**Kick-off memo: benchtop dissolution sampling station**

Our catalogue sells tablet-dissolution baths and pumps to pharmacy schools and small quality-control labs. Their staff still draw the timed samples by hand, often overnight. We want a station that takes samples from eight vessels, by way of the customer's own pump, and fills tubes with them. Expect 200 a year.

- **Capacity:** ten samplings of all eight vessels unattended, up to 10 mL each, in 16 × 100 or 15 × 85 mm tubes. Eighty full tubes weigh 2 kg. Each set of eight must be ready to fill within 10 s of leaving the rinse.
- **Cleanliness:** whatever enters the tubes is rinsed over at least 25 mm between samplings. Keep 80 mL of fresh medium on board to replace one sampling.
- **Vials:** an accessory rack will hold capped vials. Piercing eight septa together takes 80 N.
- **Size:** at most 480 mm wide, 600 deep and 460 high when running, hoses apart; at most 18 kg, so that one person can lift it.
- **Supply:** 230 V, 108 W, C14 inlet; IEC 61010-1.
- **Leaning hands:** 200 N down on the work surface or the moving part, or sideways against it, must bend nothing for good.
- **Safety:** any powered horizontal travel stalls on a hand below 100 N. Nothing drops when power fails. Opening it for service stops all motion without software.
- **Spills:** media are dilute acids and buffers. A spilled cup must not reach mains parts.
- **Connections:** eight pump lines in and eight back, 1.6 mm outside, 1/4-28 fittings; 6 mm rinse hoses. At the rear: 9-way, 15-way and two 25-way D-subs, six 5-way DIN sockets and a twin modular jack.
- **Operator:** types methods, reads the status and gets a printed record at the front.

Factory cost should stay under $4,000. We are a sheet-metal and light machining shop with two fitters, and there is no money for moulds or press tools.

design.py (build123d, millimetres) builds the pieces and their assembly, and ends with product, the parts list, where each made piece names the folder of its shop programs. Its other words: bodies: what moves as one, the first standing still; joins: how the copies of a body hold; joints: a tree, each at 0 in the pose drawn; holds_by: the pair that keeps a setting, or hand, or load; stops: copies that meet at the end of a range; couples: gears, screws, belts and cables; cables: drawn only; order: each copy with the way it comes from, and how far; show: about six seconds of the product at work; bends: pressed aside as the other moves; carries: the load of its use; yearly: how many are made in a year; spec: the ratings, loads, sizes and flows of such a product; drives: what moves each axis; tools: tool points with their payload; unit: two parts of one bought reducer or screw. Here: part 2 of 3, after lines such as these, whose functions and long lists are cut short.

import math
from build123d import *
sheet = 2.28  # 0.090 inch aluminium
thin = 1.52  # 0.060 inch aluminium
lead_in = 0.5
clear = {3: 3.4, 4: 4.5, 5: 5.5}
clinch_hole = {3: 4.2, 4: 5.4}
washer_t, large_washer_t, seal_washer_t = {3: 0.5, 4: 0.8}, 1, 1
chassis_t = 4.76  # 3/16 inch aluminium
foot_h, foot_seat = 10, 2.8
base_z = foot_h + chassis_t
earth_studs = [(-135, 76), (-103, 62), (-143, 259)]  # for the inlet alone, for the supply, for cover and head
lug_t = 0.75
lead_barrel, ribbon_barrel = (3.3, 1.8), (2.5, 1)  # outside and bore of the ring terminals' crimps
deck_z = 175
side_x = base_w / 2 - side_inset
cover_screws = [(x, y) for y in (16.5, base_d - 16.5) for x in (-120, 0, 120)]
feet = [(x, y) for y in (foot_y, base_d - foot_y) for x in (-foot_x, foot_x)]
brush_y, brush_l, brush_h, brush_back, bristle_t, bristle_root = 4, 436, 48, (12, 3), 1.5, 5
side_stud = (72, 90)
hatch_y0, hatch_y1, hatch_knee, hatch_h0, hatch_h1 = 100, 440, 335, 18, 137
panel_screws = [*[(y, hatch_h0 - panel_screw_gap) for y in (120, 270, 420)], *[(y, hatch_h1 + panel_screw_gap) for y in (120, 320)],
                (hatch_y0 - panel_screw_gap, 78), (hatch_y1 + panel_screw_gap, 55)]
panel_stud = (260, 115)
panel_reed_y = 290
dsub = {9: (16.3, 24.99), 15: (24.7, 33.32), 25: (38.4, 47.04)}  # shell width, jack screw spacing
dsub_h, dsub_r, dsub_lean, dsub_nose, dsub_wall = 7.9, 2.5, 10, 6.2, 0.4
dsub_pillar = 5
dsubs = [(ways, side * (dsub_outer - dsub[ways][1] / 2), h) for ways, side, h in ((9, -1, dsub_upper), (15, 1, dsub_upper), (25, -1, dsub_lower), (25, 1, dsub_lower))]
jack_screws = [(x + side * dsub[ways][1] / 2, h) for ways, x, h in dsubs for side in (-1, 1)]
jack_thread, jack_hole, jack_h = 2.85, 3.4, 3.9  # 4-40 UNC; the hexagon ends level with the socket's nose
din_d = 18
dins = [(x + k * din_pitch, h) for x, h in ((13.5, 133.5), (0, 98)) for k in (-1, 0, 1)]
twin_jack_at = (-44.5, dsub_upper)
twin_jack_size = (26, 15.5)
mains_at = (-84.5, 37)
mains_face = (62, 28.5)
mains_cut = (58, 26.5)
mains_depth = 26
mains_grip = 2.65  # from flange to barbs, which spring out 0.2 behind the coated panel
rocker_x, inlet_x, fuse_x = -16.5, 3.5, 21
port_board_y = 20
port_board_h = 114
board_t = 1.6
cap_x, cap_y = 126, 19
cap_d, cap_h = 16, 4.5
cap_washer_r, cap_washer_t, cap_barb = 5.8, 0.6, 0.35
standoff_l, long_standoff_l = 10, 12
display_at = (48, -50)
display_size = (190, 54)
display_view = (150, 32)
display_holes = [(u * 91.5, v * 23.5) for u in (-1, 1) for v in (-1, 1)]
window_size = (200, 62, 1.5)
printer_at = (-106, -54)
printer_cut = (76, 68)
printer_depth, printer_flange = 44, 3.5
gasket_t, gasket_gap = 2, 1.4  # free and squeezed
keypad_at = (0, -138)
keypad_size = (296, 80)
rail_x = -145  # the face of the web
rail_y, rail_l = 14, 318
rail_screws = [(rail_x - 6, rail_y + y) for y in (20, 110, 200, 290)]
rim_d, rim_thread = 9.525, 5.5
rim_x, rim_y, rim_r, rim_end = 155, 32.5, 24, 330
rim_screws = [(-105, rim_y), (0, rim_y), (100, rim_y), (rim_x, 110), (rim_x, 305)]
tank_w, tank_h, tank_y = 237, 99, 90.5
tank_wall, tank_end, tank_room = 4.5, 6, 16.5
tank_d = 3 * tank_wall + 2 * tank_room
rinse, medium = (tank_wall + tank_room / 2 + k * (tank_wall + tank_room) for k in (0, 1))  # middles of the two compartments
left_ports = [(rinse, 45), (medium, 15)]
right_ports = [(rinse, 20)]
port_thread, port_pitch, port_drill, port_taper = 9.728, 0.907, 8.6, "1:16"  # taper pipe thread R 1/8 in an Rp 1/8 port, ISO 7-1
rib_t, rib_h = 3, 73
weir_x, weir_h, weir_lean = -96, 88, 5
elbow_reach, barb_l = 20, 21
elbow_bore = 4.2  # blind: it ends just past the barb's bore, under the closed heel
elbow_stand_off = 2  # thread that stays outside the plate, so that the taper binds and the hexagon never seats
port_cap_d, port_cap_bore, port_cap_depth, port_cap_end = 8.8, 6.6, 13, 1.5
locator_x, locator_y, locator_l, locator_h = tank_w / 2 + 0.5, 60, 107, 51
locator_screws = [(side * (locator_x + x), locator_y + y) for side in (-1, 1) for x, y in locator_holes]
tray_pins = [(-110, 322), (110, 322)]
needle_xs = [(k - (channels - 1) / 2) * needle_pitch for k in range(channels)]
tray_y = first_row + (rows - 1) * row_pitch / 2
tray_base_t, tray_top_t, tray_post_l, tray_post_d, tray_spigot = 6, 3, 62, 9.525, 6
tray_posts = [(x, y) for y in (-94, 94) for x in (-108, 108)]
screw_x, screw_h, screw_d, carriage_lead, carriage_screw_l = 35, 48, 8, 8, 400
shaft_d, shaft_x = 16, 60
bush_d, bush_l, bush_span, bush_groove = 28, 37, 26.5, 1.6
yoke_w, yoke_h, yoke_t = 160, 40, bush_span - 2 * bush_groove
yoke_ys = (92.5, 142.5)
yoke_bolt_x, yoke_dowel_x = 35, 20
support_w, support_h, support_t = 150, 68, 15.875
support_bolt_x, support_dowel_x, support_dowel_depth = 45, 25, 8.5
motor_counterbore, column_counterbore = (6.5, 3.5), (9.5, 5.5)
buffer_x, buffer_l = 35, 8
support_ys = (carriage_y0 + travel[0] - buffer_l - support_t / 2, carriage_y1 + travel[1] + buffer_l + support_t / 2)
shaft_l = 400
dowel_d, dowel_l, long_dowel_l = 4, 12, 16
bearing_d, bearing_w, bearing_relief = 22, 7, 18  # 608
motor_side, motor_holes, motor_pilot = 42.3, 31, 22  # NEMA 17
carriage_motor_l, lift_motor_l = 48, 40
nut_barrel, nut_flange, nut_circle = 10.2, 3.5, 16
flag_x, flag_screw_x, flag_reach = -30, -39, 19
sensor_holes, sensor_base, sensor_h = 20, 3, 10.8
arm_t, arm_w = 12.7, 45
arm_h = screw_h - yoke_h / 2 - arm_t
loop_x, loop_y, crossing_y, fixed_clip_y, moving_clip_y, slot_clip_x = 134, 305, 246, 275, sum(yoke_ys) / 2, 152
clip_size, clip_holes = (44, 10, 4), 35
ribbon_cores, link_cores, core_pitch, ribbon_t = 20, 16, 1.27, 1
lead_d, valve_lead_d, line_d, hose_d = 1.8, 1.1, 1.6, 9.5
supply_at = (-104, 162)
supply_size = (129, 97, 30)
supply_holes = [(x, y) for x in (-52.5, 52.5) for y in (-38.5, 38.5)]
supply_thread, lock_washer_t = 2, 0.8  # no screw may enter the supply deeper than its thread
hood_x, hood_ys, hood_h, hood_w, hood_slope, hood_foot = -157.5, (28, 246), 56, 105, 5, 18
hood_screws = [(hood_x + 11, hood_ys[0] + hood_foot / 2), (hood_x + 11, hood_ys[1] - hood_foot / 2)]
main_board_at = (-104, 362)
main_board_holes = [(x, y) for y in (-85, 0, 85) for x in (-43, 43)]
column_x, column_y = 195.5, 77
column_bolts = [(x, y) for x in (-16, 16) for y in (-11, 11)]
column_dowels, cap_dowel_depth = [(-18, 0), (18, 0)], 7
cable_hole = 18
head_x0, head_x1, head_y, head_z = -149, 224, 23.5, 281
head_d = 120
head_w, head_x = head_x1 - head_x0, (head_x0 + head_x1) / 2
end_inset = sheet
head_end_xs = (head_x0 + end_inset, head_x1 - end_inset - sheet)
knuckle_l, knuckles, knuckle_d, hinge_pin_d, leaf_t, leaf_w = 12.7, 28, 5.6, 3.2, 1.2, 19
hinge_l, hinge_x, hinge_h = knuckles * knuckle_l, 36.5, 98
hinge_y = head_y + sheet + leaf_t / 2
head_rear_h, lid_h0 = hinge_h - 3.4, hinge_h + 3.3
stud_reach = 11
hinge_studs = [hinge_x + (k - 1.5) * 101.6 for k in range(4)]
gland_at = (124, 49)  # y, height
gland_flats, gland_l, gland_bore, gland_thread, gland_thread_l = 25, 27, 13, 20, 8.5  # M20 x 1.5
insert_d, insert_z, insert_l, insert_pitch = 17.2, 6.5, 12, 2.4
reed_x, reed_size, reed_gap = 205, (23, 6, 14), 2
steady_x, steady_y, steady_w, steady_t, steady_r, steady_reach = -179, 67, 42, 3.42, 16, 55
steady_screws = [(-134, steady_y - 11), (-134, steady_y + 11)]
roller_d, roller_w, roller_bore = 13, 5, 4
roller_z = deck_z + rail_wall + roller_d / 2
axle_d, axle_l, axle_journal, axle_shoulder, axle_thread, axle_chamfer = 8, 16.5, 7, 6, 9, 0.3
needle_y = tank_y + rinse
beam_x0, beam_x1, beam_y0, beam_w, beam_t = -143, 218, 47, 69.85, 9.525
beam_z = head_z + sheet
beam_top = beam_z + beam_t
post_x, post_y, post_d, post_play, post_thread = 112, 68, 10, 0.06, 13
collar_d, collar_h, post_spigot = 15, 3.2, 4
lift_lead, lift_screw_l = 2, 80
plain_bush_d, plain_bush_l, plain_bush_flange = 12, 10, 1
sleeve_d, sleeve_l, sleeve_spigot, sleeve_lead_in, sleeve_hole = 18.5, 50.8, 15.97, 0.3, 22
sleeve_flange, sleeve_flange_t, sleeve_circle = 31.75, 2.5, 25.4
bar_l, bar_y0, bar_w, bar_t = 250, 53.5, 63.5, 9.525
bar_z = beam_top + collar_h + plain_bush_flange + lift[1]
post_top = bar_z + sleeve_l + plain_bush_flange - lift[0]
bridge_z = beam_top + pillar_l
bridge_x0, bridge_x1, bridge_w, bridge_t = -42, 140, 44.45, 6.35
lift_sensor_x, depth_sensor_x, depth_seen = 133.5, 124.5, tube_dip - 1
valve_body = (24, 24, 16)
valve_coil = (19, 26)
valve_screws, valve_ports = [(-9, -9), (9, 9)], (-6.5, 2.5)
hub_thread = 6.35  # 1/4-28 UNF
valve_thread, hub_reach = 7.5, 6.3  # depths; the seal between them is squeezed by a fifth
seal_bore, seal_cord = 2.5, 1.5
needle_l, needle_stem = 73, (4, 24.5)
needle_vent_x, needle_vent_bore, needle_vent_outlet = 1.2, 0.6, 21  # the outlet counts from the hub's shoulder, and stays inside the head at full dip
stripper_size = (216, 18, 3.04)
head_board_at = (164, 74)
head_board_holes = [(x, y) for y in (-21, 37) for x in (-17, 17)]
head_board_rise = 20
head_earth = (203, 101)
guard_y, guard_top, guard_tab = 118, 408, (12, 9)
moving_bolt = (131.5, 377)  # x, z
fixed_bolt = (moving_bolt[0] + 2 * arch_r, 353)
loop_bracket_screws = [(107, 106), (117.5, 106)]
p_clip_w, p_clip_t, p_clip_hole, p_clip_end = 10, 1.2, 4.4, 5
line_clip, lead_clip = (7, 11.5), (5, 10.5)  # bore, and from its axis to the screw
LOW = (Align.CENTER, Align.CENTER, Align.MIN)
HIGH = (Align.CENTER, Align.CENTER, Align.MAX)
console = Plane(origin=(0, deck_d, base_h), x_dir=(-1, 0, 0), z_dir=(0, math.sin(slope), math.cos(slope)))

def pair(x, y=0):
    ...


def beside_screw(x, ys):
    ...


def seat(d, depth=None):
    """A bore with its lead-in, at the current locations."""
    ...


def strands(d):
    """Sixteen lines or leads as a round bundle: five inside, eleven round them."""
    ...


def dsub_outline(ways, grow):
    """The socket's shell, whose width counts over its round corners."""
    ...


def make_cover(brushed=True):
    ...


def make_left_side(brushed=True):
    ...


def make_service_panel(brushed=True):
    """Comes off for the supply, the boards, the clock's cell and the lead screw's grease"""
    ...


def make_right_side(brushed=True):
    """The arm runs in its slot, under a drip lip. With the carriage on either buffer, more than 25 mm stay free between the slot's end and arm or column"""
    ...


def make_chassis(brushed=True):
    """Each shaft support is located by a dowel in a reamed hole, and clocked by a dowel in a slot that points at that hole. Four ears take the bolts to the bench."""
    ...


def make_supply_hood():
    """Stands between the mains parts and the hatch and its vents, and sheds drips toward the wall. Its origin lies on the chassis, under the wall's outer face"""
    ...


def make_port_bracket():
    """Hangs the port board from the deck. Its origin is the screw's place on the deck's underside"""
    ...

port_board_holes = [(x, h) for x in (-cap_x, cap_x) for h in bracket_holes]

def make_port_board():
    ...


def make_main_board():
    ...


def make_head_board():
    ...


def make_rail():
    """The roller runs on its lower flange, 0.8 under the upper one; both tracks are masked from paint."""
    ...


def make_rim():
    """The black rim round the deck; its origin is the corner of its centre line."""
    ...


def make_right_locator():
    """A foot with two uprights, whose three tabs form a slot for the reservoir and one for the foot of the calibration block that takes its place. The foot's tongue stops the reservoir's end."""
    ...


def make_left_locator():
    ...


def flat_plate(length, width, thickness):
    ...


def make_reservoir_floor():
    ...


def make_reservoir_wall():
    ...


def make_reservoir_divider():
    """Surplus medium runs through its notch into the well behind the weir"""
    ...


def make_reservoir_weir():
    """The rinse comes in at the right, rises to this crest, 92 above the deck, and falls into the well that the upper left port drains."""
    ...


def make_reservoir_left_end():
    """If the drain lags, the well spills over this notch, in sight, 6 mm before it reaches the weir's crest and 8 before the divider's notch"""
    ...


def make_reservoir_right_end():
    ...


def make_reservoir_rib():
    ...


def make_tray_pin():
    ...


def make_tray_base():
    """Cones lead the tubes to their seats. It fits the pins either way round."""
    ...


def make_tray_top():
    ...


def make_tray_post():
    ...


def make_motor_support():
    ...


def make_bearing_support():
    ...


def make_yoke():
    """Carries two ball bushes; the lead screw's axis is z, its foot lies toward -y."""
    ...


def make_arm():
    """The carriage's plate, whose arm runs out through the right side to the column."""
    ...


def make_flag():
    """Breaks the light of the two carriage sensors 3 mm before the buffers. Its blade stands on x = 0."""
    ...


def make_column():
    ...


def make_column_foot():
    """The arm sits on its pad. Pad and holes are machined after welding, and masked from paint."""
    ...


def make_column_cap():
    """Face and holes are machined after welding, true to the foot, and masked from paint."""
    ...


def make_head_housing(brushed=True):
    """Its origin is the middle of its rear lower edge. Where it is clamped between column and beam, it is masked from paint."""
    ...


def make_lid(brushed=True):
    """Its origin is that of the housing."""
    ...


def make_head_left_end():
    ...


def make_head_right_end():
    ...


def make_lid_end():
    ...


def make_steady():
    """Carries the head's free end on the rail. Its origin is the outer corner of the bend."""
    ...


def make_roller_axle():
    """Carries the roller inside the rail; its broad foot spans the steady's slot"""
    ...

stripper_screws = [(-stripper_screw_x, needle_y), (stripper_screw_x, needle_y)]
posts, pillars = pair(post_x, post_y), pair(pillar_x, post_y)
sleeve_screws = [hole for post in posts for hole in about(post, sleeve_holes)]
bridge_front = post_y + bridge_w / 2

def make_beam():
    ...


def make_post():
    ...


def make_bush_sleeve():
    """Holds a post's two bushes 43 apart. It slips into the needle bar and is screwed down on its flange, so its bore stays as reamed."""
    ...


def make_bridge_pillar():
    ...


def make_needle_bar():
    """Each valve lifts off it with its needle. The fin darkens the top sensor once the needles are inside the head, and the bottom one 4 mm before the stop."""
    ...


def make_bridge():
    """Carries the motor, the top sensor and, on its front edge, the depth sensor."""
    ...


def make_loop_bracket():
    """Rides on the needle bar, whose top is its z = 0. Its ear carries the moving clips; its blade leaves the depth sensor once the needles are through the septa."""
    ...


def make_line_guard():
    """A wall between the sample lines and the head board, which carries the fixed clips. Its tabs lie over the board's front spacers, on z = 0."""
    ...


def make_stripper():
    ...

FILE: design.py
# ---------------------------------------------------------------- standard parts


def make_screw(kind, d, length):
    """ISO 7380 button, ISO 4762 cap, ISO 7045 pan, ISO 10642 countersunk or ISO 4026 set screw."""
    key = {3: 2, 4: 2.5, 5: 3}[d] if kind != "cap" else d - 1 + 0.5 * (d == 3)
    r, h = {"button": (0.95 * d, 0.55 * d), "cap": ({3: 2.75, 4: 3.5, 5: 4.25}[d], d), "pan": (d, 0.775 * d), "sunk": (1.12 * d, 0), "set": (d / 2, 0)}[kind]
    head = {"button": [(r, 0), (r, 0.15 * h), (0.8 * r, 0.6 * h), (0.4 * r, h)], "cap": [(r, 0), (r, 0.9 * h), (0.9 * r, h)], "pan": [(r, 0), (r, 0.45 * h), (0.6 * r, h)]}
    side = [(d / 2, 0), *head[kind]] if kind in head else [(d / 2, d / 2 - r), (r, 0)] if kind == "sunk" else [(r, 0)]
    with BuildPart() as screw:
        with BuildSketch(Plane.XZ):
            Polygon((0, -length), (0.38 * d, -length), (d / 2, 0.12 * d - length), *side, (0, h), align=None)
        revolve(axis=Axis.Z)
        with BuildSketch(Plane.XY.offset(h)):
            if kind == "pan":
                Rectangle(d, d / 5)
                Rectangle(d / 5, d)
            else:
                RegularPolygon((d / 2 if kind == "set" else key) / 2, 6, major_radius=False)
        extrude(amount=-0.35 * d, mode=Mode.SUBTRACT)
    return screw.part


def make_nut(d, flats, high):
    with BuildPart() as nut:
        with BuildSketch():
            RegularPolygon(flats / 2, 6, major_radius=False)
            Circle(d / 2, mode=Mode.SUBTRACT)
        extrude(amount=high)
    return nut.part


def make_ring(bore, outside, high):
    with BuildPart() as ring:
        Cylinder(outside / 2, high, align=LOW)
        Hole(bore / 2)
    return ring.part


def make_rod(d, length):
    with BuildPart() as rod:
        Cylinder(d / 2, length, align=LOW)
        chamfer(rod.edges().filter_by(GeomType.CIRCLE), min(d / 10, 1))
    return rod.part


def make_stud(d, length):
    with BuildPart() as stud:
        Cylinder(d / 2, length, align=LOW)
        chamfer(stud.edges().group_by(Axis.Z)[-1], 0.12 * d)
    return stud.part


def make_flange_nut(d, flats, high, flange):
    with BuildPart() as nut:
        add(make_nut(d, flats, high))
        add(make_ring(d, flange, 0.8))
    return nut.part


def make_clinch_nut():
    with BuildPart() as nut:
        Cylinder(7.9 / 2, 2, align=LOW)
        Cylinder(clinch_hole[4] / 2, 0.9, align=HIGH)
        Hole(2)
    return nut.part


def make_board_spacer():
    with BuildPart() as spacer:
        with BuildSketch():
            RegularPolygon(5.5 / 2, 6, major_radius=False)
        extrude(amount=head_board_rise)
        Cylinder(1.5, 6, align=HIGH)
        with Locations((0, 0, head_board_rise)):
            Hole(1.5, 7)
    return spacer.part


def make_e_clip():
    with BuildPart() as clip:
        with BuildSketch():
            Circle(3.3)
            Circle(1.6, mode=Mode.SUBTRACT)
            Rectangle(2.7, 4, align=(Align.CENTER, Align.MAX), mode=Mode.SUBTRACT)
        extrude(amount=0.6)
    return clip.part


def make_foot():
    with BuildPart() as foot:
        Cone(8.5, 10, foot_h, align=HIGH)
        fillet(foot.edges().group_by(Axis.Z)[0], 1.1)
        with Locations(Location((0, 0, -foot_h), (180, 0, 0))):
            CounterBoreHole(4.3 / 2, 4.5, foot_h - foot_seat)
        add(make_foot_washer(), mode=Mode.SUBTRACT)
    return foot.part


def make_foot_washer():
    with BuildPart() as washer:
        with Locations((0, 0, -foot_seat)):
            Cylinder(5.3, 1, align=LOW)
        Hole(4.3 / 2)
    return washer.part


def make_buffer():
    with BuildPart() as buffer:
        Cone(4.2, 5, buffer_l, align=HIGH)
        fillet(buffer.edges().group_by(Axis.Z)[0], 0.6)
        Cylinder(4, 1.5, align=HIGH, mode=Mode.SUBTRACT)
    return buffer.part


def make_buffer_stud():
    with BuildPart() as stud:
        add(make_stud(4, 10))
        Cylinder(4, 1.5, align=HIGH)
    return stud.part


def make_screw_cap():
    with BuildPart() as cap:
        Cylinder(cap_d / 2, cap_h, align=LOW)
        fillet(cap.edges().group_by(Axis.Z)[-1], 2)
        bead, groove = cap_washer_r + 0.05, cap_washer_r + cap_barb + 0.1
        with BuildSketch(Plane.XZ):  # the bead snaps under the washer's rim
            Polygon((0, 0), (groove, 0), (bead, 0.4), (bead, 0.65), (groove, 0.65), (groove, 1.6), (4.2, 1.6), (4.2, 3.8), (0, 3.8), align=None)
        revolve(axis=Axis.Z, mode=Mode.SUBTRACT)
    return cap.part


def make_cap_washer():
    rim = cap_washer_r + cap_barb + 0.05
    with BuildPart() as washer:
        with BuildSketch(Plane.XZ):
            Polygon((2.15, 0), (cap_washer_r, 0), (cap_washer_r, 0.7), (rim, 0.7), (cap_washer_r, 1.5), (4.2, 1.5), (4.2, cap_washer_t), (2.15, cap_washer_t), align=None)
        revolve(axis=Axis.Z)
    return washer.part


def make_line_gland():
    """Squeezes its insert on the sixteen sample and return lines where they leave the head"""
    with BuildPart() as gland:
        Cylinder(0.48 * gland_flats, gland_l, align=LOW)
        fillet(gland.edges().group_by(Axis.Z)[-1], 5)
        for z, high in ((1, 5.5), (7.5, 10)):
            with Locations((0, 0, z)):
                add(make_nut(gland_bore, gland_flats, high))
        Cylinder(gland_thread / 2, gland_thread_l, align=HIGH)
        chamfer(gland.edges().group_by(Axis.Z)[0], 0.7)
        Hole(gland_bore / 2)
        with Locations((0, 0, insert_z)):
            Cylinder(insert_d / 2, insert_l, align=LOW, mode=Mode.SUBTRACT)
    return gland.part


def make_gland_insert():
    """Each line has a hole of its own"""
    with BuildPart() as insert:
        with BuildSketch():
            Circle(insert_d / 2)
            with Locations(*strands(insert_pitch)):
                Circle(line_d / 2, mode=Mode.SUBTRACT)
        extrude(amount=insert_l)
    return insert.part


def make_p_clip(bore, reach):
    """Screwed shut on z = 0 through the origin; the bundle runs along y, at -x."""
    outside = bore / 2 + p_clip_t
    with BuildPart() as clip:
        with BuildSketch(Plane.XZ):
            with Locations((-reach, outside)):
                Circle(outside)
            with Locations((-reach, 0)):
                Rectangle(reach + p_clip_end, 2 * p_clip_t, align=Align.MIN)
            with Locations((-reach, outside)):
                Circle(bore / 2, mode=Mode.SUBTRACT)
        extrude(amount=p_clip_w / 2, both=True)
        fillet(clip.edges().filter_by(Axis.Z).group_by(Axis.X)[-1], 4)
        Hole(p_clip_hole / 2)
    return clip.part


def make_lock_nut():
    with BuildPart() as nut:
        add(make_nut(4, 7, 3.2))
        add(make_ring(4, 6.2, 5))
    return nut.part


def make_reed_case():
    """The case of the reed switches at lid and service panel, and of their magnets. Its adhesive face lies on y = 0"""
    with BuildPart() as case:
        Box(*reed_size, align=(Align.CENTER, Align.MAX, Align.CENTER))
        fillet(case.edges().filter_by(Axis.Y), 1.5)
    return case.part


def make_needle_seal():
    with BuildPart() as seal:
        Torus((seal_bore + seal_cord) / 2, seal_cord / 2)
    return seal.part


def make_ring_terminal(outside, bore):
    with BuildPart() as terminal:
        with BuildSketch():
            Circle(4)
            Rectangle(6.8, outside - 0.5, align=(Align.MIN, Align.CENTER))
            Circle(4.3 / 2, mode=Mode.SUBTRACT)
        extrude(amount=lug_t)
        with BuildSketch(Plane.YZ.offset(6.2)):
            with Locations((0, outside / 2)):
                Circle(outside / 2)
                Circle(bore / 2, mode=Mode.SUBTRACT)
        extrude(amount=4.8)
    return terminal.part


def make_cable_clip():
    """Lies across the ribbon and presses it flat."""
    length, width, high = clip_size
    with BuildPart() as clip:
        with BuildSketch():
            SlotOverall(length, width)
            with GridLocations(clip_holes, 0, 2, 1):
                Circle(2.2, mode=Mode.SUBTRACT)
        extrude(amount=high)
        Box(ribbon_cores * core_pitch + 1, width, ribbon_t, align=LOW, mode=Mode.SUBTRACT)
    return clip.part


def make_brush_back():
    """Its adhesive face lies on z = 0, as the right side's inner face does"""
    with BuildPart() as back:
        with Locations((brush_y, brush_h)):
            Box(brush_l, *brush_back, align=(Align.MIN, Align.MIN, Align.MAX))
        add(make_brush_bristles(), mode=Mode.SUBTRACT)
    return back.part


def make_brush_bristles():
    """They close the arm's slot, and ride over the arm and its ribbon"""
    with BuildPart() as bristles:
        with BuildSketch(Plane.XY.offset(-brush_back[1] / 2)):
            with Locations((brush_y + 1, 3)):
                Rectangle(brush_l - 2, brush_h + bristle_root - 3, align=Align.MIN)
            with Locations((column_y, 0)):
                Rectangle(arm_w + 4, 2 * (arm_h + arm_t + ribbon_t + 0.5), mode=Mode.SUBTRACT)
        extrude(amount=bristle_t / 2, both=True)
    return bristles.part


def make_cable_bush():
    """Lines the cable's way through beam, housing and column cap. Its four fingers catch under the beam."""
    body_r, barb_r, length = cable_hole / 2 - 0.15, cable_hole / 2 + 0.35, 16
    with BuildPart() as bush:
        Cylinder(body_r, length, align=HIGH)
        with Locations((0, 0, -beam_t - 0.1)):
            Cone(body_r, barb_r, 2, align=HIGH)
        Cylinder(10.5, 1.6, align=LOW)
        with Locations((0, 0, 1.6)):
            seat(15)
        with Locations((0, 0, -1)), PolarLocations(body_r, 4, 45):
            Box(6, 2, length, align=HIGH, mode=Mode.SUBTRACT)
    return bush.part


def make_motor_caps(length):
    with BuildPart() as caps:
        Box(motor_side, motor_side, 8, align=HIGH)
        with Locations((0, 0, -length)):
            Box(motor_side, motor_side, 9, align=LOW)
        chamfer(caps.edges().filter_by(Axis.Z), 4.5)
        Cylinder(motor_pilot / 2, 2, align=LOW)
        with Locations((0, 0, 2)):
            Hole(screw_d / 2 + 0.1, 9)
        with GridLocations(motor_holes, motor_holes, 2, 2):
            Hole(1.5, 4.5)
        with Locations((0, -motor_side / 2, 5.4 - length)):
            Box(16, 12, 5, mode=Mode.SUBTRACT)  # socket for the leads' plug
    return caps.part


def make_motor_stator(length):
    with BuildPart() as stator:
        with Locations((0, 0, -8)):
            Box(motor_side, motor_side, length - 17, align=HIGH)
        chamfer(stator.edges().filter_by(Axis.Z), 4.5)
    return stator.part


def make_lead_screw(length):
    with BuildPart() as screw:
        with Locations((0, 0, -6.8)):
            Cylinder(screw_d / 2, length + 6.8, align=LOW)
        chamfer(screw.edges().group_by(Axis.Z)[-1], 0.8)
    return screw.part


def make_lead_nut():
    with BuildPart() as nut:
        with Locations((0, 0, -10)):
            Cylinder(nut_barrel / 2, 15, align=LOW)
        Cylinder(11, nut_flange, align=LOW)
        with PolarLocations(nut_circle / 2, 4):
            Hole(3.5 / 2)
        Hole(screw_d / 2 + 0.05)
    return nut.part


def make_ball_bush():
    with BuildPart() as bush:
        Cylinder(bush_d / 2, bush_l, align=LOW)
        chamfer(bush.edges().filter_by(GeomType.CIRCLE), 0.56)
        with Locations((0, 0, (bush_l + bush_span - bush_groove) / 2), (0, 0, (bush_l - bush_span + bush_groove) / 2)):
            Cylinder(bush_d, bush_groove, mode=Mode.SUBTRACT)
            Cylinder(27 / 2, bush_groove)
        with Locations(Rot(180, 0, 0), Pos(0, 0, bush_l)):
            CounterBoreHole(shaft_d / 2 + 0.02, 11.6, 0.84)  # the end seals lie a little inside the sleeve
    return bush.part


def make_circlip():
    with BuildPart() as ring:
        with BuildSketch():
            with Locations((0, 0.6)):
                Circle(16)
            with Locations((0, -15)):
                RectangleRounded(12.2, 6, 1)
            Circle(27 / 2, mode=Mode.SUBTRACT)  # sprung onto the floor of the bush's groove
            Rectangle(4.2, 20, align=(Align.CENTER, Align.MAX), mode=Mode.SUBTRACT)
            with Locations((-4.1, -15.6), (4.1, -15.6)):
                Circle(1, mode=Mode.SUBTRACT)
        extrude(amount=1.5)
    return ring.part


def make_plain_bush():
    """As it sits pressed in; it is sold a tenth larger."""
    with BuildPart() as bush:
        Cylinder(plain_bush_d / 2, plain_bush_l - plain_bush_flange, align=HIGH)
        chamfer(bush.edges().group_by(Axis.Z)[0], lead_in)
        Cylinder(9, plain_bush_flange, align=LOW)
        Hole(post_d / 2)
    return bush.part


def make_sensor():
    """Slotted optical switch: the flag passes between its towers, along y."""
    with BuildPart() as sensor:
        Box(sensor_holes + 6, 6.4, sensor_base, align=LOW)
        with GridLocations(9.2, 0, 2, 1):
            Box(4.2, 6.4, sensor_h, align=LOW)
        with GridLocations(sensor_holes, 0, 2, 1):
            Hole(3.2 / 2)
    return sensor.part


def make_valve_body():
    """Three-way valve: from the line, on to the return line or down to the needle. Its ports are 1/4-28 with flangeless fittings."""
    wide, deep, high = valve_body
    with BuildPart() as body:
        Box(wide, deep, high, align=LOW)
        chamfer(body.edges().filter_by(Axis.Z), 1)
        with Locations(*[Location((x, deep / 2, high - 5), (-90, 0, 0)) for x in valve_ports]):
            Cylinder(4, 8, align=LOW)
            with Locations((0, 0, 8)):
                Hole(0.85, 10)
        with Locations(Rot(180, 0, 0)):
            Hole(hub_thread / 2, valve_thread)
        with Locations(*valve_screws):
            Hole(clear[3] / 2)
    return body.part


def make_valve_coil():
    with BuildPart() as coil:
        Cylinder(valve_coil[0] / 2, valve_coil[1], align=LOW)
        chamfer(coil.edges().group_by(Axis.Z)[-1], 1)
    return coil.part


def make_needle():
    """Double-barrel needle: the short barrel vents a capped vial through a side hole in the stem. Its hub's shoulder lies on z = 0."""
    with BuildPart() as needle:
        Cylinder(hub_thread / 2, hub_reach, align=LOW)
        with BuildSketch():
            RegularPolygon(4, 6, major_radius=False)
        extrude(amount=-6)
        for x, d, length in ((0, *needle_stem), (0, 1.6, needle_l), (needle_vent_x, 1, needle_l - 12)):
            with Locations((x, 0)):
                Cylinder(d / 2, length, align=HIGH)
        with Locations(Location((0, 0, 1.4 - needle_l), (0, 60, 0))):
            Box(6, 3, 3, align=HIGH, mode=Mode.SUBTRACT)  # the bevel
        Hole(0.5)
        with Locations((needle_vent_x, 0, needle_vent_bore - needle_vent_outlet)):
            Cylinder(needle_vent_bore / 2, needle_l, align=HIGH, mode=Mode.SUBTRACT)
        with Locations(Location((needle_vent_x, 0, -needle_vent_outlet), (0, 90, 0))):
            Cylinder(needle_vent_bore / 2, needle_stem[0], align=LOW, mode=Mode.SUBTRACT)
    return needle.part


def hinge_leaf(way, first):
    """A swaged leaf along z, the pin's axis on x."""
    with BuildPart() as leaf:
        Box(hinge_l, leaf_t, leaf_w, align=LOW if way > 0 else HIGH)
        Cylinder(knuckle_d / 2, hinge_l, rotation=(0, 90, 0))
        with Locations(*[((k + 0.5) * knuckle_l - hinge_l / 2, 0, 0) for k in range(first, knuckles, 2)]):
            Box(knuckle_l + 0.5, knuckle_d + 0.6, knuckle_d + 0.6, mode=Mode.SUBTRACT)
        with Locations(*[Plane.XZ * Pos(x - hinge_x, way * stud_reach) for x in hinge_studs]):
            Hole(2.5)
        Cylinder(hinge_pin_d / 2 + (0.04 if way > 0 else -0.02), hinge_l, rotation=(0, 90, 0), mode=Mode.SUBTRACT)
    return leaf.part


def make_fixed_leaf():
    return hinge_leaf(-1, 1)


def make_moving_leaf():
    return hinge_leaf(1, 0)


def make_dsub_shell(ways):
    """The panel's outside lies on z = 0. Two tapped pillars stand on the board."""
    span = dsub[ways][1]
    with BuildPart() as shell:
        with BuildSketch(Plane.XY.offset(-sheet)):
            RectangleRounded(span + 6, 12.5, 1)
        extrude(amount=-0.8)
        with BuildSketch(Plane.XY.offset(-sheet)):
            add(dsub_outline(ways, 0))
        extrude(amount=dsub_nose)
        with Locations((0, 0, -sheet)), GridLocations(span, 0, 2, 1):
            Cylinder(dsub_pillar / 2, port_board_y - sheet, align=HIGH)
            Hole(jack_thread / 2, 7)
        with BuildSketch(Plane.XY.offset(-sheet - 0.8)):
            add(dsub_outline(ways, -dsub_wall))
        extrude(amount=dsub_nose + 0.8, mode=Mode.SUBTRACT)
    return shell.part


def make_dsub_insert(ways):
    with BuildPart() as insert:
        with BuildSketch(Plane.XY.offset(-port_board_y)):
            add(dsub_outline(ways, -dsub_wall))
        extrude(amount=port_board_y - sheet + dsub_nose)
        for count, y in (((ways + 1) // 2, 1.42), (ways // 2, -1.42)):
            with Locations((0, y, dsub_nose - sheet)), GridLocations(2.77, 0, count, 1):
                Hole(0.6, 4)
    return insert.part


def make_jack_screw():
    with BuildPart() as screw:
        with BuildSketch():
            RegularPolygon(4.75 / 2, 6, major_radius=False)
        extrude(amount=jack_h)
        Cylinder(jack_thread / 2, 7.9, align=HIGH)
        with Locations((0, 0, jack_h)):
            Hole(jack_thread / 2, jack_h - 0.6)
    return screw.part


def make_din_socket():
    with BuildPart() as socket:
        with Locations((0, 0, -sheet - 0.5)):
            Box(19, 19, port_board_y - sheet - 0.5, align=HIGH)
        Cylinder(din_d / 2 - 0.4, port_board_y, align=HIGH)
        with BuildSketch():
            Circle(6.9)
            Circle(5.8, mode=Mode.SUBTRACT)
            with Locations((0, -5.5)):
                Rectangle(2.6, 2)
            with PolarLocations(3.5, 5, 0, 225):
                Circle(0.8)
        extrude(amount=-9, mode=Mode.SUBTRACT)
    return socket.part


def make_twin_jack():
    with BuildPart() as jack:
        Box(*twin_jack_size, port_board_y, align=HIGH)
        with BuildSketch():
            with GridLocations(11.8, 0, 2, 1):
                for wide, high in ((9.9, 7), (6.2, 8.8), (4, 10.6)):
                    with Locations((0, -4.8)):
                        Rectangle(wide, high, align=(Align.CENTER, Align.MIN))
        extrude(amount=-13, mode=Mode.SUBTRACT)
    return jack.part


def snap_barbs(half, grip=sheet + 0.1):
    """Two barbs that spring out behind the panel, at y = -half and half."""
    with BuildPart() as barbs:
        with BuildSketch(Plane.YZ):
            Polygon((half - 0.5, -grip), (half + 0.7, -grip), (half - 0.5, -sheet - 7), align=None)
            mirror(about=Plane.YZ)
        extrude(amount=5, both=True)
    return barbs.part


def make_mains_module():
    with BuildPart() as module:
        with BuildSketch():
            RectangleRounded(*mains_face, 2.5)
        extrude(amount=2.5)
        with BuildSketch():
            RectangleRounded(mains_cut[0] - 0.4, mains_cut[1] - 0.4, 1.3)
        extrude(amount=-mains_depth)
        add(snap_barbs(mains_cut[1] / 2, mains_grip))
        with BuildSketch(Plane.XY.offset(2.5)):
            with Locations((inlet_x, 0)):
                Polygon((-8.3, -12.2), (3.3, -12.2), (8.3, -7.2), (8.3, 7.2), (3.3, 12.2), (-8.3, 12.2), align=None)
        extrude(amount=-16.5, mode=Mode.SUBTRACT)
        with Locations(*[(inlet_x + x, y, -14) for x, y in ((-2, -7), (-2, 7), (2, 0))]):
            Box(4, 2, 15, align=LOW)
            with Locations((0, 0, 14 - mains_depth)):
                Box(4.8, 0.8, 8, align=HIGH)  # tabs for live, neutral and earth, behind fuse and switch
        with Locations((rocker_x, 0, 2.5)):
            Box(19.2, 21, 9, align=HIGH, mode=Mode.SUBTRACT)
        with BuildSketch(Plane.XY.offset(2.5)):  # the fuse drawer
            with Locations((fuse_x, 0)):
                Rectangle(16, 25)
                Rectangle(15, 24, mode=Mode.SUBTRACT)
                with Locations((-6.5, 0)):
                    Rectangle(2, 7)
        extrude(amount=-1.5, mode=Mode.SUBTRACT)
    return module.part


def make_rocker():
    with BuildPart() as rocker:
        with BuildSketch(Plane.XZ):
            Polygon((-8.2, -3), (8.2, -3), (8.8, 3.2), (0, 1.8), (-8.8, 3.2), align=None)
        extrude(amount=10.3, both=True)
    return rocker.part


def supply_terminal(k):
    """Live, neutral, earth, twice minus and twice plus, in the supply's own frame."""
    return supply_size[0] / 2 - 8.5, 7.75 - supply_size[1] / 2 + 9.5 * k, 19.5


def make_supply():
    length, width, high = supply_size
    with BuildPart() as supply:
        with Locations((-8.5, 0)):
            Box(length - 17, width, high, align=LOW)
            with Locations((0, 0, high)), GridLocations(8, 8, 12, 10):
                Hole(2.5, 1)
        Box(length, width, 1.5, align=LOW)
        x, y, _ = supply_terminal(3)
        with Locations((x - 1, y)):
            Box(15, 68, 17, align=LOW)
            with GridLocations(0, 9.5, 1, 8):
                Box(15, 1.5, 25, align=LOW)
        with Locations(*[supply_terminal(k) for k in range(7)]):
            Cylinder(3.3, 2.5, align=HIGH)
        with Locations(*supply_holes):
            Cylinder(1.5, 4, align=LOW, mode=Mode.SUBTRACT)
    return supply.part


def make_terminal_cover():
    """Clips over the supply's screws, and leaves a gap for the leads."""
    length, _, high = supply_size
    with BuildPart() as cover:
        with Locations((length / 2, supply_terminal(3)[1], high - 0.5)):
            for reach, drop in ((17, 1.2), (1.2, 7)):
                Box(reach, 68, drop, align=(Align.MAX, Align.CENTER, Align.MAX))
    return cover.part


def make_display():
    """The top of its board lies on z = 0."""
    with BuildPart() as display:
        Box(*display_size, board_t, align=HIGH)
        Box(166, 42, 9.5, align=LOW)
        with Locations((0, 0, 9.5)):
            Box(*display_view, 1.5, align=HIGH, mode=Mode.SUBTRACT)
        with Locations(*display_holes):
            Hole(3.5 / 2)
        with Locations((display_size[0] / 2 - 8, 0, -board_t)):
            Box(6, 24, 8, align=HIGH)  # keyed header
    return display.part


def make_display_glass():
    return flat_plate(*display_view, 1)


def make_display_window():
    with BuildPart() as window:
        with BuildSketch():
            RectangleRounded(*window_size[:2], 4)
        extrude(amount=window_size[2])
    return window.part


def make_keypad():
    with BuildPart() as keypad:
        with BuildSketch():
            RectangleRounded(*keypad_size, 4)
        extrude(amount=1)
    return keypad.part


def make_keys():
    with BuildPart() as keys:
        with BuildSketch():
            with Locations((-40, 8)), GridLocations(18, 15, 11, 4):
                RectangleRounded(14, 11, 2)
            with Locations((104, 0)), GridLocations(18, 15, 4, 5):
                RectangleRounded(14, 11, 2)
            with Locations((-40, -30)):
                RectangleRounded(122, 11, 2)
        extrude(amount=0.5)
    return keys.part


def make_printer():
    """Its raised bezel turns a spill aside. The panel's outside lies on z = 0."""
    wide, high = printer_cut
    with BuildPart() as printer:
        with BuildSketch(Plane.XY.offset(gasket_gap)):
            RectangleRounded(wide + 2 * printer_flange, high + 2 * printer_flange, 4)
        extrude(amount=4)
        fillet(printer.edges().group_by(Axis.Z)[-1], 1.5)
        with BuildSketch(Plane.XY.offset(gasket_gap)):
            RectangleRounded(wide - 0.4, high - 0.4, 1.3)
        extrude(amount=-printer_depth)
        add(snap_barbs(high / 2))
        with BuildSketch(Plane.XY.offset(gasket_gap + 4)):  # the paper door and the slot
            RectangleRounded(wide - 6, high - 6, 2)
            RectangleRounded(wide - 7.5, high - 7.5, 1.5, mode=Mode.SUBTRACT)
            with Locations((0, 18)):
                Rectangle(60, 2.5)
        extrude(amount=-2, mode=Mode.SUBTRACT)
    return printer.part


def make_printer_gasket():
    wide, high = printer_cut
    with BuildPart() as gasket:
        with BuildSketch(Plane.XY.offset(gasket_gap)):
            RectangleRounded(wide + 2 * printer_flange, high + 2 * printer_flange, 4)
            RectangleRounded(wide, high, 1, mode=Mode.SUBTRACT)
        extrude(amount=-gasket_t)
    return gasket.part


def make_elbow():
    """Its thread points to -z, its barb to +x. It is taped and turned past hand-tight until the barb points rearward; the taper seals and locks there."""
    with BuildPart() as elbow:
        with BuildSketch(Plane.XY):
            Polygon((0, 0), (barb_l, 0), (barb_l, 2.7), (barb_l - 4, 3.6), (barb_l - 4, 2.9), (barb_l - 8, 3.6), (barb_l - 8, 2.9), (barb_l - 12, 3.6), (0, 3.3), align=None)
        revolve(axis=Axis.X)
        with Locations((0, 0, 3.7)):
            Cylinder(3.7, elbow_reach + 3.7, align=HIGH)
        with BuildSketch(Plane.XY.offset(elbow_stand_off - elbow_reach)):
            RegularPolygon(5.5, 6, major_radius=False)
        extrude(amount=4)
        with Locations((0, 0, elbow_stand_off - elbow_reach)):
            Cylinder(port_thread / 2, elbow_stand_off + tank_end, align=HIGH)
        with Locations((0, 0, elbow_bore / 2)):
            Cylinder(elbow_bore / 2, 2 * elbow_reach, align=HIGH, mode=Mode.SUBTRACT)
        with Locations(Location((barb_l, 0, 0), (0, 90, 0))):
            Hole(2, barb_l)
    return elbow.part


def make_port_cap():
    """Stretches over the barbs of the medium's elbow while no media pump is fitted. The barb's end lies on z = 0."""
    with BuildPart() as cap:
        with Locations((0, 0, port_cap_end)):
            Cylinder(port_cap_d / 2, port_cap_depth + port_cap_end, align=HIGH)
        fillet(cap.edges().group_by(Axis.Z)[-1], port_cap_end)
        Cylinder(port_cap_bore / 2, port_cap_depth, align=HIGH, mode=Mode.SUBTRACT)
    return cap.part


# ---------------------------------------------------------------- places

BASE = Pos(0, 0, base_z)
DECK = Pos(0, 0, deck_z)
PANEL = BASE * Location(Plane.XZ)
CONSOLE = BASE * Location(console)
HEAD = Pos(head_x, head_y, head_z)
HINGE = Pos(hinge_x, hinge_y, head_z + hinge_h)
COLUMN = Pos(column_x, column_y)
DOWN, TO_FRONT, TO_REAR, TO_RIGHT = Rot(180, 0, 0), Rot(-90, 0, 0), Rot(90, 0, 0), Rot(0, 90, 0)
SIDEWAYS = Location(Plane.YZ)
screw_z, arm_z, support_top = base_z + screw_h, base_z + arm_h, base_z + support_h
PORTS = PANEL * Pos(0, port_board_h, -port_board_y - board_t)
MAINS = PANEL * Pos(*mains_at)
SUPPLY = BASE * Pos(*supply_at) * Rot(0, 0, -90)
MAIN = BASE * Pos(*main_board_at, long_standoff_l - chassis_t)
HEAD_BOARD = Pos(*head_board_at, beam_top + head_board_rise)
DISPLAY = CONSOLE * Pos(*display_at, -long_standoff_l)
TRAY = DECK * Pos(0, tray_y)
TANK = DECK * Pos(0, tank_y)

ROLLER = Pos(steady_x + steady_t, steady_y, roller_z) * TO_RIGHT
GLAND = Pos(head_x1 - end_inset, gland_at[0], head_z + gland_at[1]) * TO_RIGHT
REED, MAGNET = (Pos(reed_x, head_y + head_d - sheet, head_z + lid_h0 + way * (reed_size[2] + reed_gap) / 2) for way in (-1, 1))
LEFT_SIDE, RIGHT_SIDE = (BASE * Pos(x, 0) * SIDEWAYS for x in (-side_x, side_x - sheet))
SERVICE_PANEL = LEFT_SIDE * Pos(0, 0, -thin)
SIDE_STUD, PANEL_STUD = LEFT_SIDE * Pos(*side_stud), SERVICE_PANEL * Pos(*panel_stud)
PANEL_REED, PANEL_MAGNET = (LEFT_SIDE * Pos(panel_reed_y, hatch_h1 + way * (reed_size[2] + reed_gap) / 2, face) * TO_FRONT for way, face in ((1, sheet), (-1, 0)))


def across(y, thickness, facing):
    """The place of a plate that stands across the lead screw, its middle at y, its top face toward the front (1) or rear (-1)."""
    return Location(Plane(origin=(screw_x, y - facing * thickness / 2, screw_z), x_dir=(-facing, 0, 0), z_dir=(0, facing, 0)))


def spots(place, points, z=0, turn=Pos()):
    return [place * Pos(x, y, z) * turn for x, y in points]


def world(place, x=0, y=0, z=0):
    return list((place * Pos(x, y, z)).position)


SUPPORTS = [across(support_ys[0], support_t, -1), across(support_ys[1], support_t, 1)]
YOKES = [across(y, yoke_t, 1) for y in yoke_ys]
CARRIAGE_MOTOR = Pos(screw_x, support_ys[1] + support_t / 2, screw_z) * TO_REAR * Rot(0, 0, -90)
CARRIAGE_NUT = YOKES[1] * Pos(0, 0, yoke_t)
LIFT_MOTOR = Pos(0, post_y, bridge_z + bridge_t) * DOWN * Rot(0, 0, 90)
LIFT_NUT = Pos(0, post_y, bar_z + bar_t)
SENSORS = [*[Pos(screw_x + flag_x, y, support_top) for y in support_ys], Pos(lift_sensor_x, post_y, beam_top) * Rot(0, 0, 90), Pos(lift_sensor_x, post_y, bridge_z) * DOWN * Rot(0, 0, 90),
           Pos(depth_sensor_x, bridge_front, bridge_z + bridge_t / 2) * TO_FRONT]
LINE_CLIPS, LEAD_CLIPS = ([Pos(x, y, z) * turn for x, z in (moving_bolt, fixed_bolt)] for y, turn in ((guard_y + thin, TO_FRONT), (guard_y, TO_REAR)))
VALVES = [Pos(x, needle_y, bar_z + bar_t) for x in needle_xs]
CLIPS = [Pos(x, y, z) * Rot(0, 0, turn) for x, y, z, turn in ((loop_x, fixed_clip_y, base_z, 0), (loop_x, moving_clip_y, arm_z + arm_t, 0), (slot_clip_x, column_y, arm_z + arm_t, 90))]
ELBOWS = [TANK * Location(Plane(origin=(side * (tank_w / 2 + elbow_reach), y, h), x_dir=(0, -1, -droop), z_dir=(side, 0, 0)))
          for side, (y, h), droop in ((-1, left_ports[0], 0.15), (-1, left_ports[1], 0), (1, right_ports[0], 0.15))]
EARTH_STUDS = [*spots(BASE, earth_studs, -chassis_t), SIDE_STUD, PANEL_STUD]
earth_lugs = [(chassis_t, [-60]), (chassis_t, [120]), (chassis_t, [15, -69, -44]), (sheet, [0, 90]), (thin, [180])]  # for each stud, its sheet and the ways that its terminals point
HEAD_EARTH, head_lugs = Pos(*head_earth, beam_top), [90, 120]
LUGS = [stud * Pos(0, 0, t + lug_t * k) * Rot(0, 0, turn) for stud, (t, turns) in zip([*EARTH_STUDS, HEAD_EARTH], [*earth_lugs, (0, head_lugs)]) for k, turn in enumerate(turns)]
TERMINALS, RIBBON_TERMINALS = LUGS[:3] + LUGS[5:8], LUGS[3:5] + LUGS[8:]
HINGE_STUDS = [Pos(x, head_y, head_z + hinge_h + way * stud_reach) * TO_FRONT for way in (-1, 1) for x in hinge_studs]
BRACKETS = spots(DECK, pair(cap_x, cap_y), -sheet)
CAPPED = [*spots(DECK, pair(cap_x, cap_y)), *spots(DECK, locator_screws, sheet)]
motor_square = [(x * motor_holes / 2, y * motor_holes / 2) for x in (-1, 1) for y in (-1, 1)]
nut_holes = [*pair(nut_circle / 2), (0, -nut_circle / 2), (0, nut_circle / 2)]

if __name__ == "__main__":
    m3x6, m3x8, m3x10 = (make_screw("button", 3, length) for length in (6, 8, 10))
    m4x6, m4x8, m4x10, m4x12, m4x16 = (make_screw("button", 4, length) for length in (6, 8, 10, 12, 16))
    m5x12, m5x16, m5x25 = (make_screw("button", 5, length) for length in (12, 16, 25))
    cap_m3x8, cap_m3x16, cap_m3x25, cap_m5x20, cap_m5x25 = (make_screw("cap", *size) for size in ((3, 8), (3, 16), (3, 25), (5, 20), (5, 25)))
    pan_m4x8, sunk_m3x8, set_m5x10 = make_screw("pan", 4, 8), make_screw("sunk", 3, 8), make_screw("set", 5, 10)
    nut_m3, nut_m4, clinch_nut, stud_m3, stud_m4 = make_flange_nut(3, 5.5, 3.7, 8), make_flange_nut(4, 7, 4.6, 10), make_clinch_nut(), make_stud(3, 8), make_stud(4, 12)
    washer_m3, washer_m4, lock_washer, cap_washer = make_ring(3.2, 7, washer_t[3]), make_ring(4.3, 9, washer_t[4]), make_ring(3.1, 6.2, lock_washer_t), make_cap_washer()
    large_washer, seal_m3, seal_m4 = make_ring(5.3, 15, large_washer_t), make_ring(3.1, 7, seal_washer_t), make_ring(4.1, 9, seal_washer_t)
    standoff, long_standoff = make_ring(3, clinch_hole[3], standoff_l), make_ring(3, clinch_hole[3], long_standoff_l)
    foot, foot_washer, buffer, buffer_stud = make_foot(), make_foot_washer(), make_buffer(), make_buffer_stud()
    shaft, dowel, ball_bush, circlip, plain_bush = make_rod(shaft_d, shaft_l), make_rod(dowel_d, dowel_l), make_ball_bush(), make_circlip(), make_plain_bush()
    yoke, sensor, lead_nut, clip = make_yoke(), make_sensor(), make_lead_nut(), make_cable_clip()
    terminal, ribbon_terminal = make_ring_terminal(*lead_barrel), make_ring_terminal(*ribbon_barrel)
    bracket, din_socket, jack_screw, screw_cap = make_port_bracket(), make_din_socket(), make_jack_screw(), make_screw_cap()
    shell_25, insert_25 = make_dsub_shell(25), make_dsub_insert(25)
    wall, rib, elbow, tray_pin, tray_post = make_reservoir_wall(), make_reservoir_rib(), make_elbow(), make_tray_pin(), make_tray_post()
    lid_end, post, sleeve, pillar, spacer, long_dowel = make_lid_end(), make_post(), make_bush_sleeve(), make_bridge_pillar(), make_board_spacer(), make_rod(dowel_d, long_dowel_l)
    valve, coil, needle, needle_seal, reed_case = make_valve_body(), make_valve_coil(), make_needle(), make_needle_seal(), make_reed_case()
    sockets = [PANEL * Pos(x, h) for _, x, h in dsubs]

    assembly = Compound(children=[
        BASE * make_chassis(),  # Chassis-1
        *[p * foot for p in spots(BASE, feet, -chassis_t)],  # Foot
        *[p * foot_washer for p in spots(BASE, feet, -chassis_t)],  # Foot washer
        *[p * m4x8 for p in spots(BASE, feet, -chassis_t - foot_seat, DOWN)],  # Foot screw
        *[p * clip for p in CLIPS],  # Cable clip
        *[p * washer_m4 for c in CLIPS for p in spots(c, pair(clip_holes / 2), clip_size[2])],  # Clip washer
        *[p * m4x10 for c in CLIPS for p in spots(c, pair(clip_holes / 2), clip_size[2] + washer_t[4])],  # Clip screw
        *[p * stud_m4 for p in EARTH_STUDS],  # Earth stud
        *[p * terminal for p in TERMINALS],  # Earth terminal
        *[p * ribbon_terminal for p in RIBBON_TERMINALS],  # Ribbon earth terminal
        *[p * Pos(0, 0, t + lug_t * len(turns)) * nut_m4 for p, (t, turns) in zip(EARTH_STUDS, earth_lugs)],  # Earth nut
        HEAD_EARTH * Pos(0, 0, lug_t * len(head_lugs)) * m4x8,  # Earth screw-1
        SUPPLY * make_supply(),  # Supply-1
        SUPPLY * make_terminal_cover(),  # Terminal cover-1
        *[p * washer_m3 for p in spots(SUPPLY, supply_holes, -chassis_t, DOWN)],  # Supply washer
        *[p * lock_washer for p in spots(SUPPLY, supply_holes, -chassis_t - washer_t[3], DOWN)],  # Supply lock washer
        *[p * m3x8 for p in spots(SUPPLY, supply_holes, -chassis_t - washer_t[3] - lock_washer_t, DOWN)],  # Supply screw
        BASE * Pos(hood_x, 0) * make_supply_hood(),  # Supply hood-1
        *[p * clinch_nut for p in spots(BASE, hood_screws, thin)],  # Hood nut
        *[p * m4x10 for p in spots(BASE, hood_screws, -chassis_t, DOWN)],  # Hood screw
        *[p * long_standoff for p in spots(MAIN, main_board_holes, -long_standoff_l)],  # Main standoff
        MAIN * make_main_board(),  # Main board-1
        *[p * m3x6 for p in spots(MAIN, main_board_holes, board_t)],  # Main board screw

        SUPPORTS[0] * make_bearing_support(),  # Bearing support-1
        SUPPORTS[1] * make_motor_support(),  # Motor support-1
        *[p * dowel for p in spots(BASE, beside_screw(support_dowel_x, support_ys), -chassis_t)],  # Support dowel
        *[p * m5x16 for p in spots(BASE, beside_screw(support_bolt_x, support_ys), -chassis_t, DOWN)],  # Support screw
        *[Pos(x, y - shaft_l / 2, screw_z) * TO_FRONT * shaft for x, y in beside_screw(shaft_x, [sum(support_ys) / 2])],  # Guide shaft
        *[p * set_m5x10 for p in spots(Pos(), beside_screw(shaft_x, support_ys), screw_z + shaft_d / 2 + 10)],  # Shaft screw
        *[p * buffer for s in SUPPORTS for p in spots(s, pair(buffer_x))],  # Buffer
        *[p * buffer_stud for s in SUPPORTS for p in spots(s, pair(buffer_x))],  # Buffer stud
        SUPPORTS[0] * Pos(0, 0, support_t - bearing_w) * make_ring(12.5, bearing_d, bearing_w),  # Screw bearing outer ring-1
        SUPPORTS[0] * Pos(0, 0, support_t - bearing_w) * make_ring(screw_d, 12.4, bearing_w),  # Screw bearing inner ring-1
        CARRIAGE_MOTOR * make_motor_caps(carriage_motor_l),  # Carriage motor-1
        CARRIAGE_MOTOR * make_motor_stator(carriage_motor_l),  # Carriage stator-1
        CARRIAGE_MOTOR * make_lead_screw(carriage_screw_l),  # Carriage lead screw-1
        CARRIAGE_NUT * lead_nut,  # Carriage nut-1
        *[p * cap_m3x16 for p in spots(SUPPORTS[1], motor_square, motor_counterbore[1], DOWN)],  # Carriage motor screw
        *[p * m3x10 for p in spots(CARRIAGE_NUT, nut_holes, nut_flange)],  # Carriage nut screw
        *[p * sensor for p in SENSORS],  # Limit sensor
        *[p * cap_m3x8 for s in SENSORS for p in spots(s, pair(sensor_holes / 2), sensor_base)],  # Sensor screw

        Pos(0, 0, arm_z) * make_arm(),  # Arm-1
        *[p * yoke for p in YOKES],  # Yoke
        *[p * dowel for p in spots(Pos(), beside_screw(yoke_dowel_x, yoke_ys), arm_z + arm_t - dowel_l / 2)],  # Yoke dowel
        *[p * m5x25 for p in spots(Pos(), beside_screw(yoke_bolt_x, yoke_ys), arm_z, DOWN)],  # Yoke screw
        *[p * ball_bush for y in YOKES for p in spots(y, pair(shaft_x), (yoke_t - bush_l) / 2)],  # Ball bush
        *[p * circlip for z in (-1.5, yoke_t) for y in YOKES for p in spots(y, pair(shaft_x), z)],  # Circlip
        Pos(screw_x + flag_x, sum(yoke_ys) / 2, support_top) * make_flag(),  # Flag-1
        *[Pos(screw_x + flag_screw_x, y, support_top + thin) * m3x6 for y in yoke_ys],  # Flag screw

        BASE * make_cover(),  # Cover-1
        LEFT_SIDE * make_left_side(),  # Left side-1
        *[p * clinch_nut for p in spots(LEFT_SIDE, panel_screws, sheet)],  # Panel nut
        SERVICE_PANEL * make_service_panel(),  # Service panel-1
        PANEL_REED * reed_case,  # Panel switch-1
        PANEL_MAGNET * reed_case,  # Panel magnet-1
        *[p * m4x6 for p in spots(SERVICE_PANEL, panel_screws, 0, DOWN)],  # Panel screw
        RIGHT_SIDE * make_right_side(),  # Right side-1
        RIGHT_SIDE * make_brush_back(),  # Brush back-1
        RIGHT_SIDE * make_brush_bristles(),  # Brush bristles-1
        *[p * clinch_nut for p in spots(BASE, cover_screws, sheet)],  # Cover nut
        *[p * m4x10 for p in spots(BASE, cover_screws, -chassis_t, DOWN)],  # Cover screw
        *[p * bracket for p in BRACKETS],  # Port bracket
        *[p * Pos(0, 0, -thin) * DOWN * clinch_nut for p in BRACKETS],  # Bracket nut
        *[p * standoff for p in spots(PORTS, port_board_holes, -standoff_l)],  # Port standoff
        PORTS * make_port_board(),  # Port board-1
        *[p * m3x6 for p in spots(PORTS, port_board_holes, board_t)],  # Port board screw
        sockets[0] * make_dsub_shell(9),  # Calibration socket-1
        sockets[0] * make_dsub_insert(9),  # Calibration socket insert-1
        sockets[1] * make_dsub_shell(15),  # Auxiliary socket-1
        sockets[1] * make_dsub_insert(15),  # Auxiliary socket insert-1
        *[p * shell_25 for p in sockets[2:]],  # Serial socket
        *[p * insert_25 for p in sockets[2:]],  # Serial socket insert
        *[p * jack_screw for p in spots(PANEL, jack_screws)],  # Jack screw
        *[p * din_socket for p in spots(PANEL, dins)],  # DIN socket
        PANEL * Pos(*twin_jack_at) * make_twin_jack(),  # Twin jack-1
        MAINS * make_mains_module(),  # Mains module-1
        MAINS * Pos(rocker_x, 0, 1.5) * Rot(0, -9, 0) * make_rocker(),  # Mains rocker-1
        *[p * long_standoff for p in spots(DISPLAY, display_holes)],  # Display standoff
        DISPLAY * make_display(),  # Display-1
        DISPLAY * Pos(0, -display_view[1] / 2, 8) * make_display_glass(),  # Display glass-1
        *[p * m3x6 for p in spots(DISPLAY, display_holes, -board_t, DOWN)],  # Display screw
        CONSOLE * Pos(*display_at) * make_display_window(),  # Display window-1
        CONSOLE * Pos(*keypad_at) * make_keypad(),  # Keypad-1
        CONSOLE * Pos(*keypad_at, 1) * make_keys(),  # Keys-1
        CONSOLE * Pos(*printer_at) * make_printer(),  # Printer-1
        CONSOLE * Pos(*printer_at) * make_printer_gasket(),  # Printer gasket-1

        DECK * Pos(rail_x, rail_y) * make_rail(),  # Rail-1
        *[p * m3x6 for p in spots(DECK, rail_screws, -sheet - seal_washer_t, DOWN)],  # Rail screw
        DECK * Pos(rim_x, rim_y, rim_d / 2) * make_rim(),  # Rim-1
        *[p * m3x8 for p in spots(DECK, rim_screws, -sheet - seal_washer_t, DOWN)],  # Rim screw
        *[p * seal_m3 for p in spots(DECK, [*rail_screws, *rim_screws], -sheet, DOWN)],  # Deck sealing washer
        DECK * Pos(-locator_x, locator_y) * make_left_locator(),  # Left locator-1
        DECK * Pos(locator_x, locator_y) * make_right_locator(),  # Right locator-1
        *[p * clinch_nut for p in spots(DECK, locator_screws, -sheet, DOWN)],  # Locator nut
        *[p * cap_washer for p in CAPPED],  # Cap washer
        *[p * Pos(0, 0, cap_washer_t) * pan_m4x8 for p in CAPPED],  # Deck screw
        *[p * screw_cap for p in CAPPED],  # Screw cap
        *[p * tray_pin for p in spots(DECK, tray_pins)],  # Tray pin
        *[p * seal_m4 for p in spots(DECK, tray_pins, -sheet, DOWN)],  # Pin sealing washer
        *[p * m4x8 for p in spots(DECK, tray_pins, -sheet - seal_washer_t, DOWN)],  # Tray pin screw
        TANK * make_reservoir_floor(),  # Reservoir floor-1
        *[TANK * Pos(0, y, tank_wall) * TO_REAR * wall for y in (tank_wall, tank_d)],  # Reservoir wall
        TANK * Pos(0, (tank_d + tank_wall) / 2, tank_wall) * TO_REAR * make_reservoir_divider(),  # Reservoir divider-1
        TANK * Pos(-tank_w / 2, 0, tank_wall) * SIDEWAYS * make_reservoir_left_end(),  # Reservoir left end-1
        TANK * Pos(tank_w / 2 - tank_end, 0, tank_wall) * SIDEWAYS * make_reservoir_right_end(),  # Reservoir right end-1
        *[TANK * Pos(-rib_t / 2, y, tank_wall) * SIDEWAYS * rib for y in (rinse, medium)],  # Reservoir rib
        TANK * Pos(weir_x, rinse, tank_wall) * Rot(0, -weir_lean, 0) * SIDEWAYS * make_reservoir_weir(),  # Reservoir weir-1
        *[p * elbow for p in ELBOWS],  # Hose elbow
        ELBOWS[1] * Pos(barb_l, 0) * TO_RIGHT * make_port_cap(),  # Port cap-1
        TRAY * make_tray_base(),  # Tray base-1
        *[p * tray_post for p in spots(TRAY, tray_posts, tray_base_t)],  # Tray post
        TRAY * Pos(0, 0, tray_base_t + tray_post_l) * make_tray_top(),  # Tray top-1

        COLUMN * BASE * make_column_foot(),  # Column foot-1
        COLUMN * BASE * make_column(),  # Column-1
        COLUMN * Pos(0, 0, head_z) * DOWN * make_column_cap(),  # Column cap-1
        *[p * dowel for p in spots(COLUMN, column_dowels, arm_z - dowel_l / 2)],  # Column dowel
        *[p * long_dowel for p in spots(COLUMN, column_dowels, head_z - cap_dowel_depth)],  # Head dowel
        *[p * cap_m5x20 for p in spots(COLUMN, column_bolts, base_z + column_counterbore[1], DOWN)],  # Column screw
        HEAD * make_head_housing(),  # Head housing-1
        Pos(head_end_xs[0], head_y, head_z) * SIDEWAYS * make_head_left_end(),  # Head left end-1
        Pos(head_end_xs[1], head_y, head_z) * SIDEWAYS * make_head_right_end(),  # Head right end-1
        GLAND * make_line_gland(),  # Line gland-1
        GLAND * Pos(0, 0, insert_z) * make_gland_insert(),  # Gland insert-1
        GLAND * Pos(0, 0, -sheet) * DOWN * make_nut(gland_thread, 26, 6),  # Gland nut-1
        REED * reed_case,  # Lid switch-1
        MAGNET * reed_case,  # Lid magnet-1
        HEAD * make_lid(),  # Lid-1
        *[Pos(x, head_y, head_z) * SIDEWAYS * lid_end for x in head_end_xs],  # Lid end
        HINGE * make_fixed_leaf(),  # Fixed hinge leaf-1
        HINGE * make_moving_leaf(),  # Moving hinge leaf-1
        HINGE * Pos(-hinge_l / 2, 0) * TO_RIGHT * make_rod(hinge_pin_d, hinge_l),  # Hinge pin-1
        *[p * stud_m3 for p in HINGE_STUDS],  # Hinge stud
        *[p * Pos(0, 0, sheet + leaf_t) * nut_m3 for p in HINGE_STUDS],  # Hinge nut
        Pos(steady_x, steady_y, head_z) * make_steady(),  # Steady-1
        *[p * washer_m4 for p in spots(Pos(), steady_screws, head_z - steady_t, DOWN)],  # Steady washer
        *[p * m4x16 for p in spots(Pos(), steady_screws, head_z - steady_t - washer_t[4], DOWN)],  # Steady screw
        ROLLER * make_roller_axle(),  # Roller axle-1
        ROLLER * Pos(0, 0, -steady_t) * DOWN * large_washer,  # Axle washer-1
        ROLLER * Pos(0, 0, -steady_t - large_washer_t) * DOWN * m5x12,  # Axle screw-1
        ROLLER * Pos(0, 0, axle_l) * make_ring(roller_bore, 6.8, roller_w),  # Roller inner ring-1
        ROLLER * Pos(0, 0, axle_l) * make_ring(6.9, roller_d, roller_w),  # Roller outer ring-1
        ROLLER * Pos(0, 0, axle_l + roller_w + 0.02) * make_e_clip(),  # Roller clip-1

        Pos(0, 0, beam_z) * make_beam(),  # Beam-1
        *[p * cap_m5x25 for p in spots(COLUMN, column_bolts, beam_top)],  # Beam screw
        COLUMN * Pos(0, 0, beam_top) * make_cable_bush(),  # Cable bush-1
        Pos(0, needle_y, beam_z - stripper_size[2]) * make_stripper(),  # Stripper-1
        *[p * sunk_m3x8 for p in spots(Pos(), stripper_screws, beam_z - stripper_size[2] + 0.09, DOWN)],  # Stripper screw
        *[p * post for p in spots(Pos(), posts, beam_top - post_spigot)],  # Post
        *[p * m5x16 for p in spots(Pos(), posts, beam_z, DOWN)],  # Post screw
        *[p * large_washer for p in spots(Pos(), posts, post_top)],  # Stop washer
        *[p * m5x12 for p in spots(Pos(), posts, post_top + large_washer_t)],  # Stop screw
        *[p * pillar for p in spots(Pos(), pillars, beam_top)],  # Bridge pillar
        *[p * m4x16 for p in spots(Pos(), pillars, beam_z, DOWN)],  # Pillar screw
        Pos(0, 0, bridge_z) * make_bridge(),  # Bridge-1
        *[p * m4x12 for p in spots(Pos(), pillars, bridge_z + bridge_t)],  # Bridge screw
        LIFT_MOTOR * make_motor_caps(lift_motor_l),  # Lift motor-1
        LIFT_MOTOR * make_motor_stator(lift_motor_l),  # Lift stator-1
        LIFT_MOTOR * make_lead_screw(lift_screw_l),  # Lift lead screw-1
        LIFT_NUT * lead_nut,  # Lift nut-1
        *[p * m3x10 for p in spots(LIFT_MOTOR, motor_square, bridge_t)],  # Lift motor screw
        *[p * m3x10 for p in spots(LIFT_NUT, nut_holes, nut_flange)],  # Lift nut screw
        Pos(0, 0, bar_z) * make_needle_bar(),  # Needle bar-1
        *[p * sleeve for p in spots(Pos(), posts, bar_z)],  # Bush sleeve
        *[p * m3x10 for p in spots(Pos(), sleeve_screws, bar_z + bar_t + sleeve_flange_t)],  # Sleeve screw
        *[p * plain_bush for p in [*spots(Pos(), posts, bar_z + sleeve_l), *spots(Pos(), posts, bar_z, DOWN)]],  # Bar bush
        *[p * valve for p in VALVES],  # Valve
        *[p * Pos(0, 0, valve_body[2]) * coil for p in VALVES],  # Valve coil
        *[p * cap_m3x25 for v in VALVES for p in spots(v, valve_screws, valve_body[2])],  # Valve screw
        *[p * Pos(0, 0, (valve_thread + hub_reach) / 2) * needle_seal for p in VALVES],  # Needle seal
        *[p * needle for p in VALVES],  # Needle
        *[p * spacer for p in spots(HEAD_BOARD, head_board_holes, -head_board_rise)],  # Board spacer
        HEAD_BOARD * make_head_board(),  # Head board-1
        *[p * m3x6 for p in spots(HEAD_BOARD, head_board_holes[:2], board_t)],  # Head board screw
        Pos(head_board_at[0], 0, beam_top + head_board_rise + board_t) * make_line_guard(),  # Line guard-1
        *[p * m3x8 for p in spots(HEAD_BOARD, head_board_holes[2:], board_t + thin)],  # Guard screw
        Pos(0, 0, bar_z + bar_t) * make_loop_bracket(),  # Loop bracket-1
        *[p * m3x8 for p in spots(Pos(), loop_bracket_screws, bar_z + bar_t + thin)],  # Loop bracket screw
        *[p * make_p_clip(*line_clip) for p in LINE_CLIPS],  # Line clip
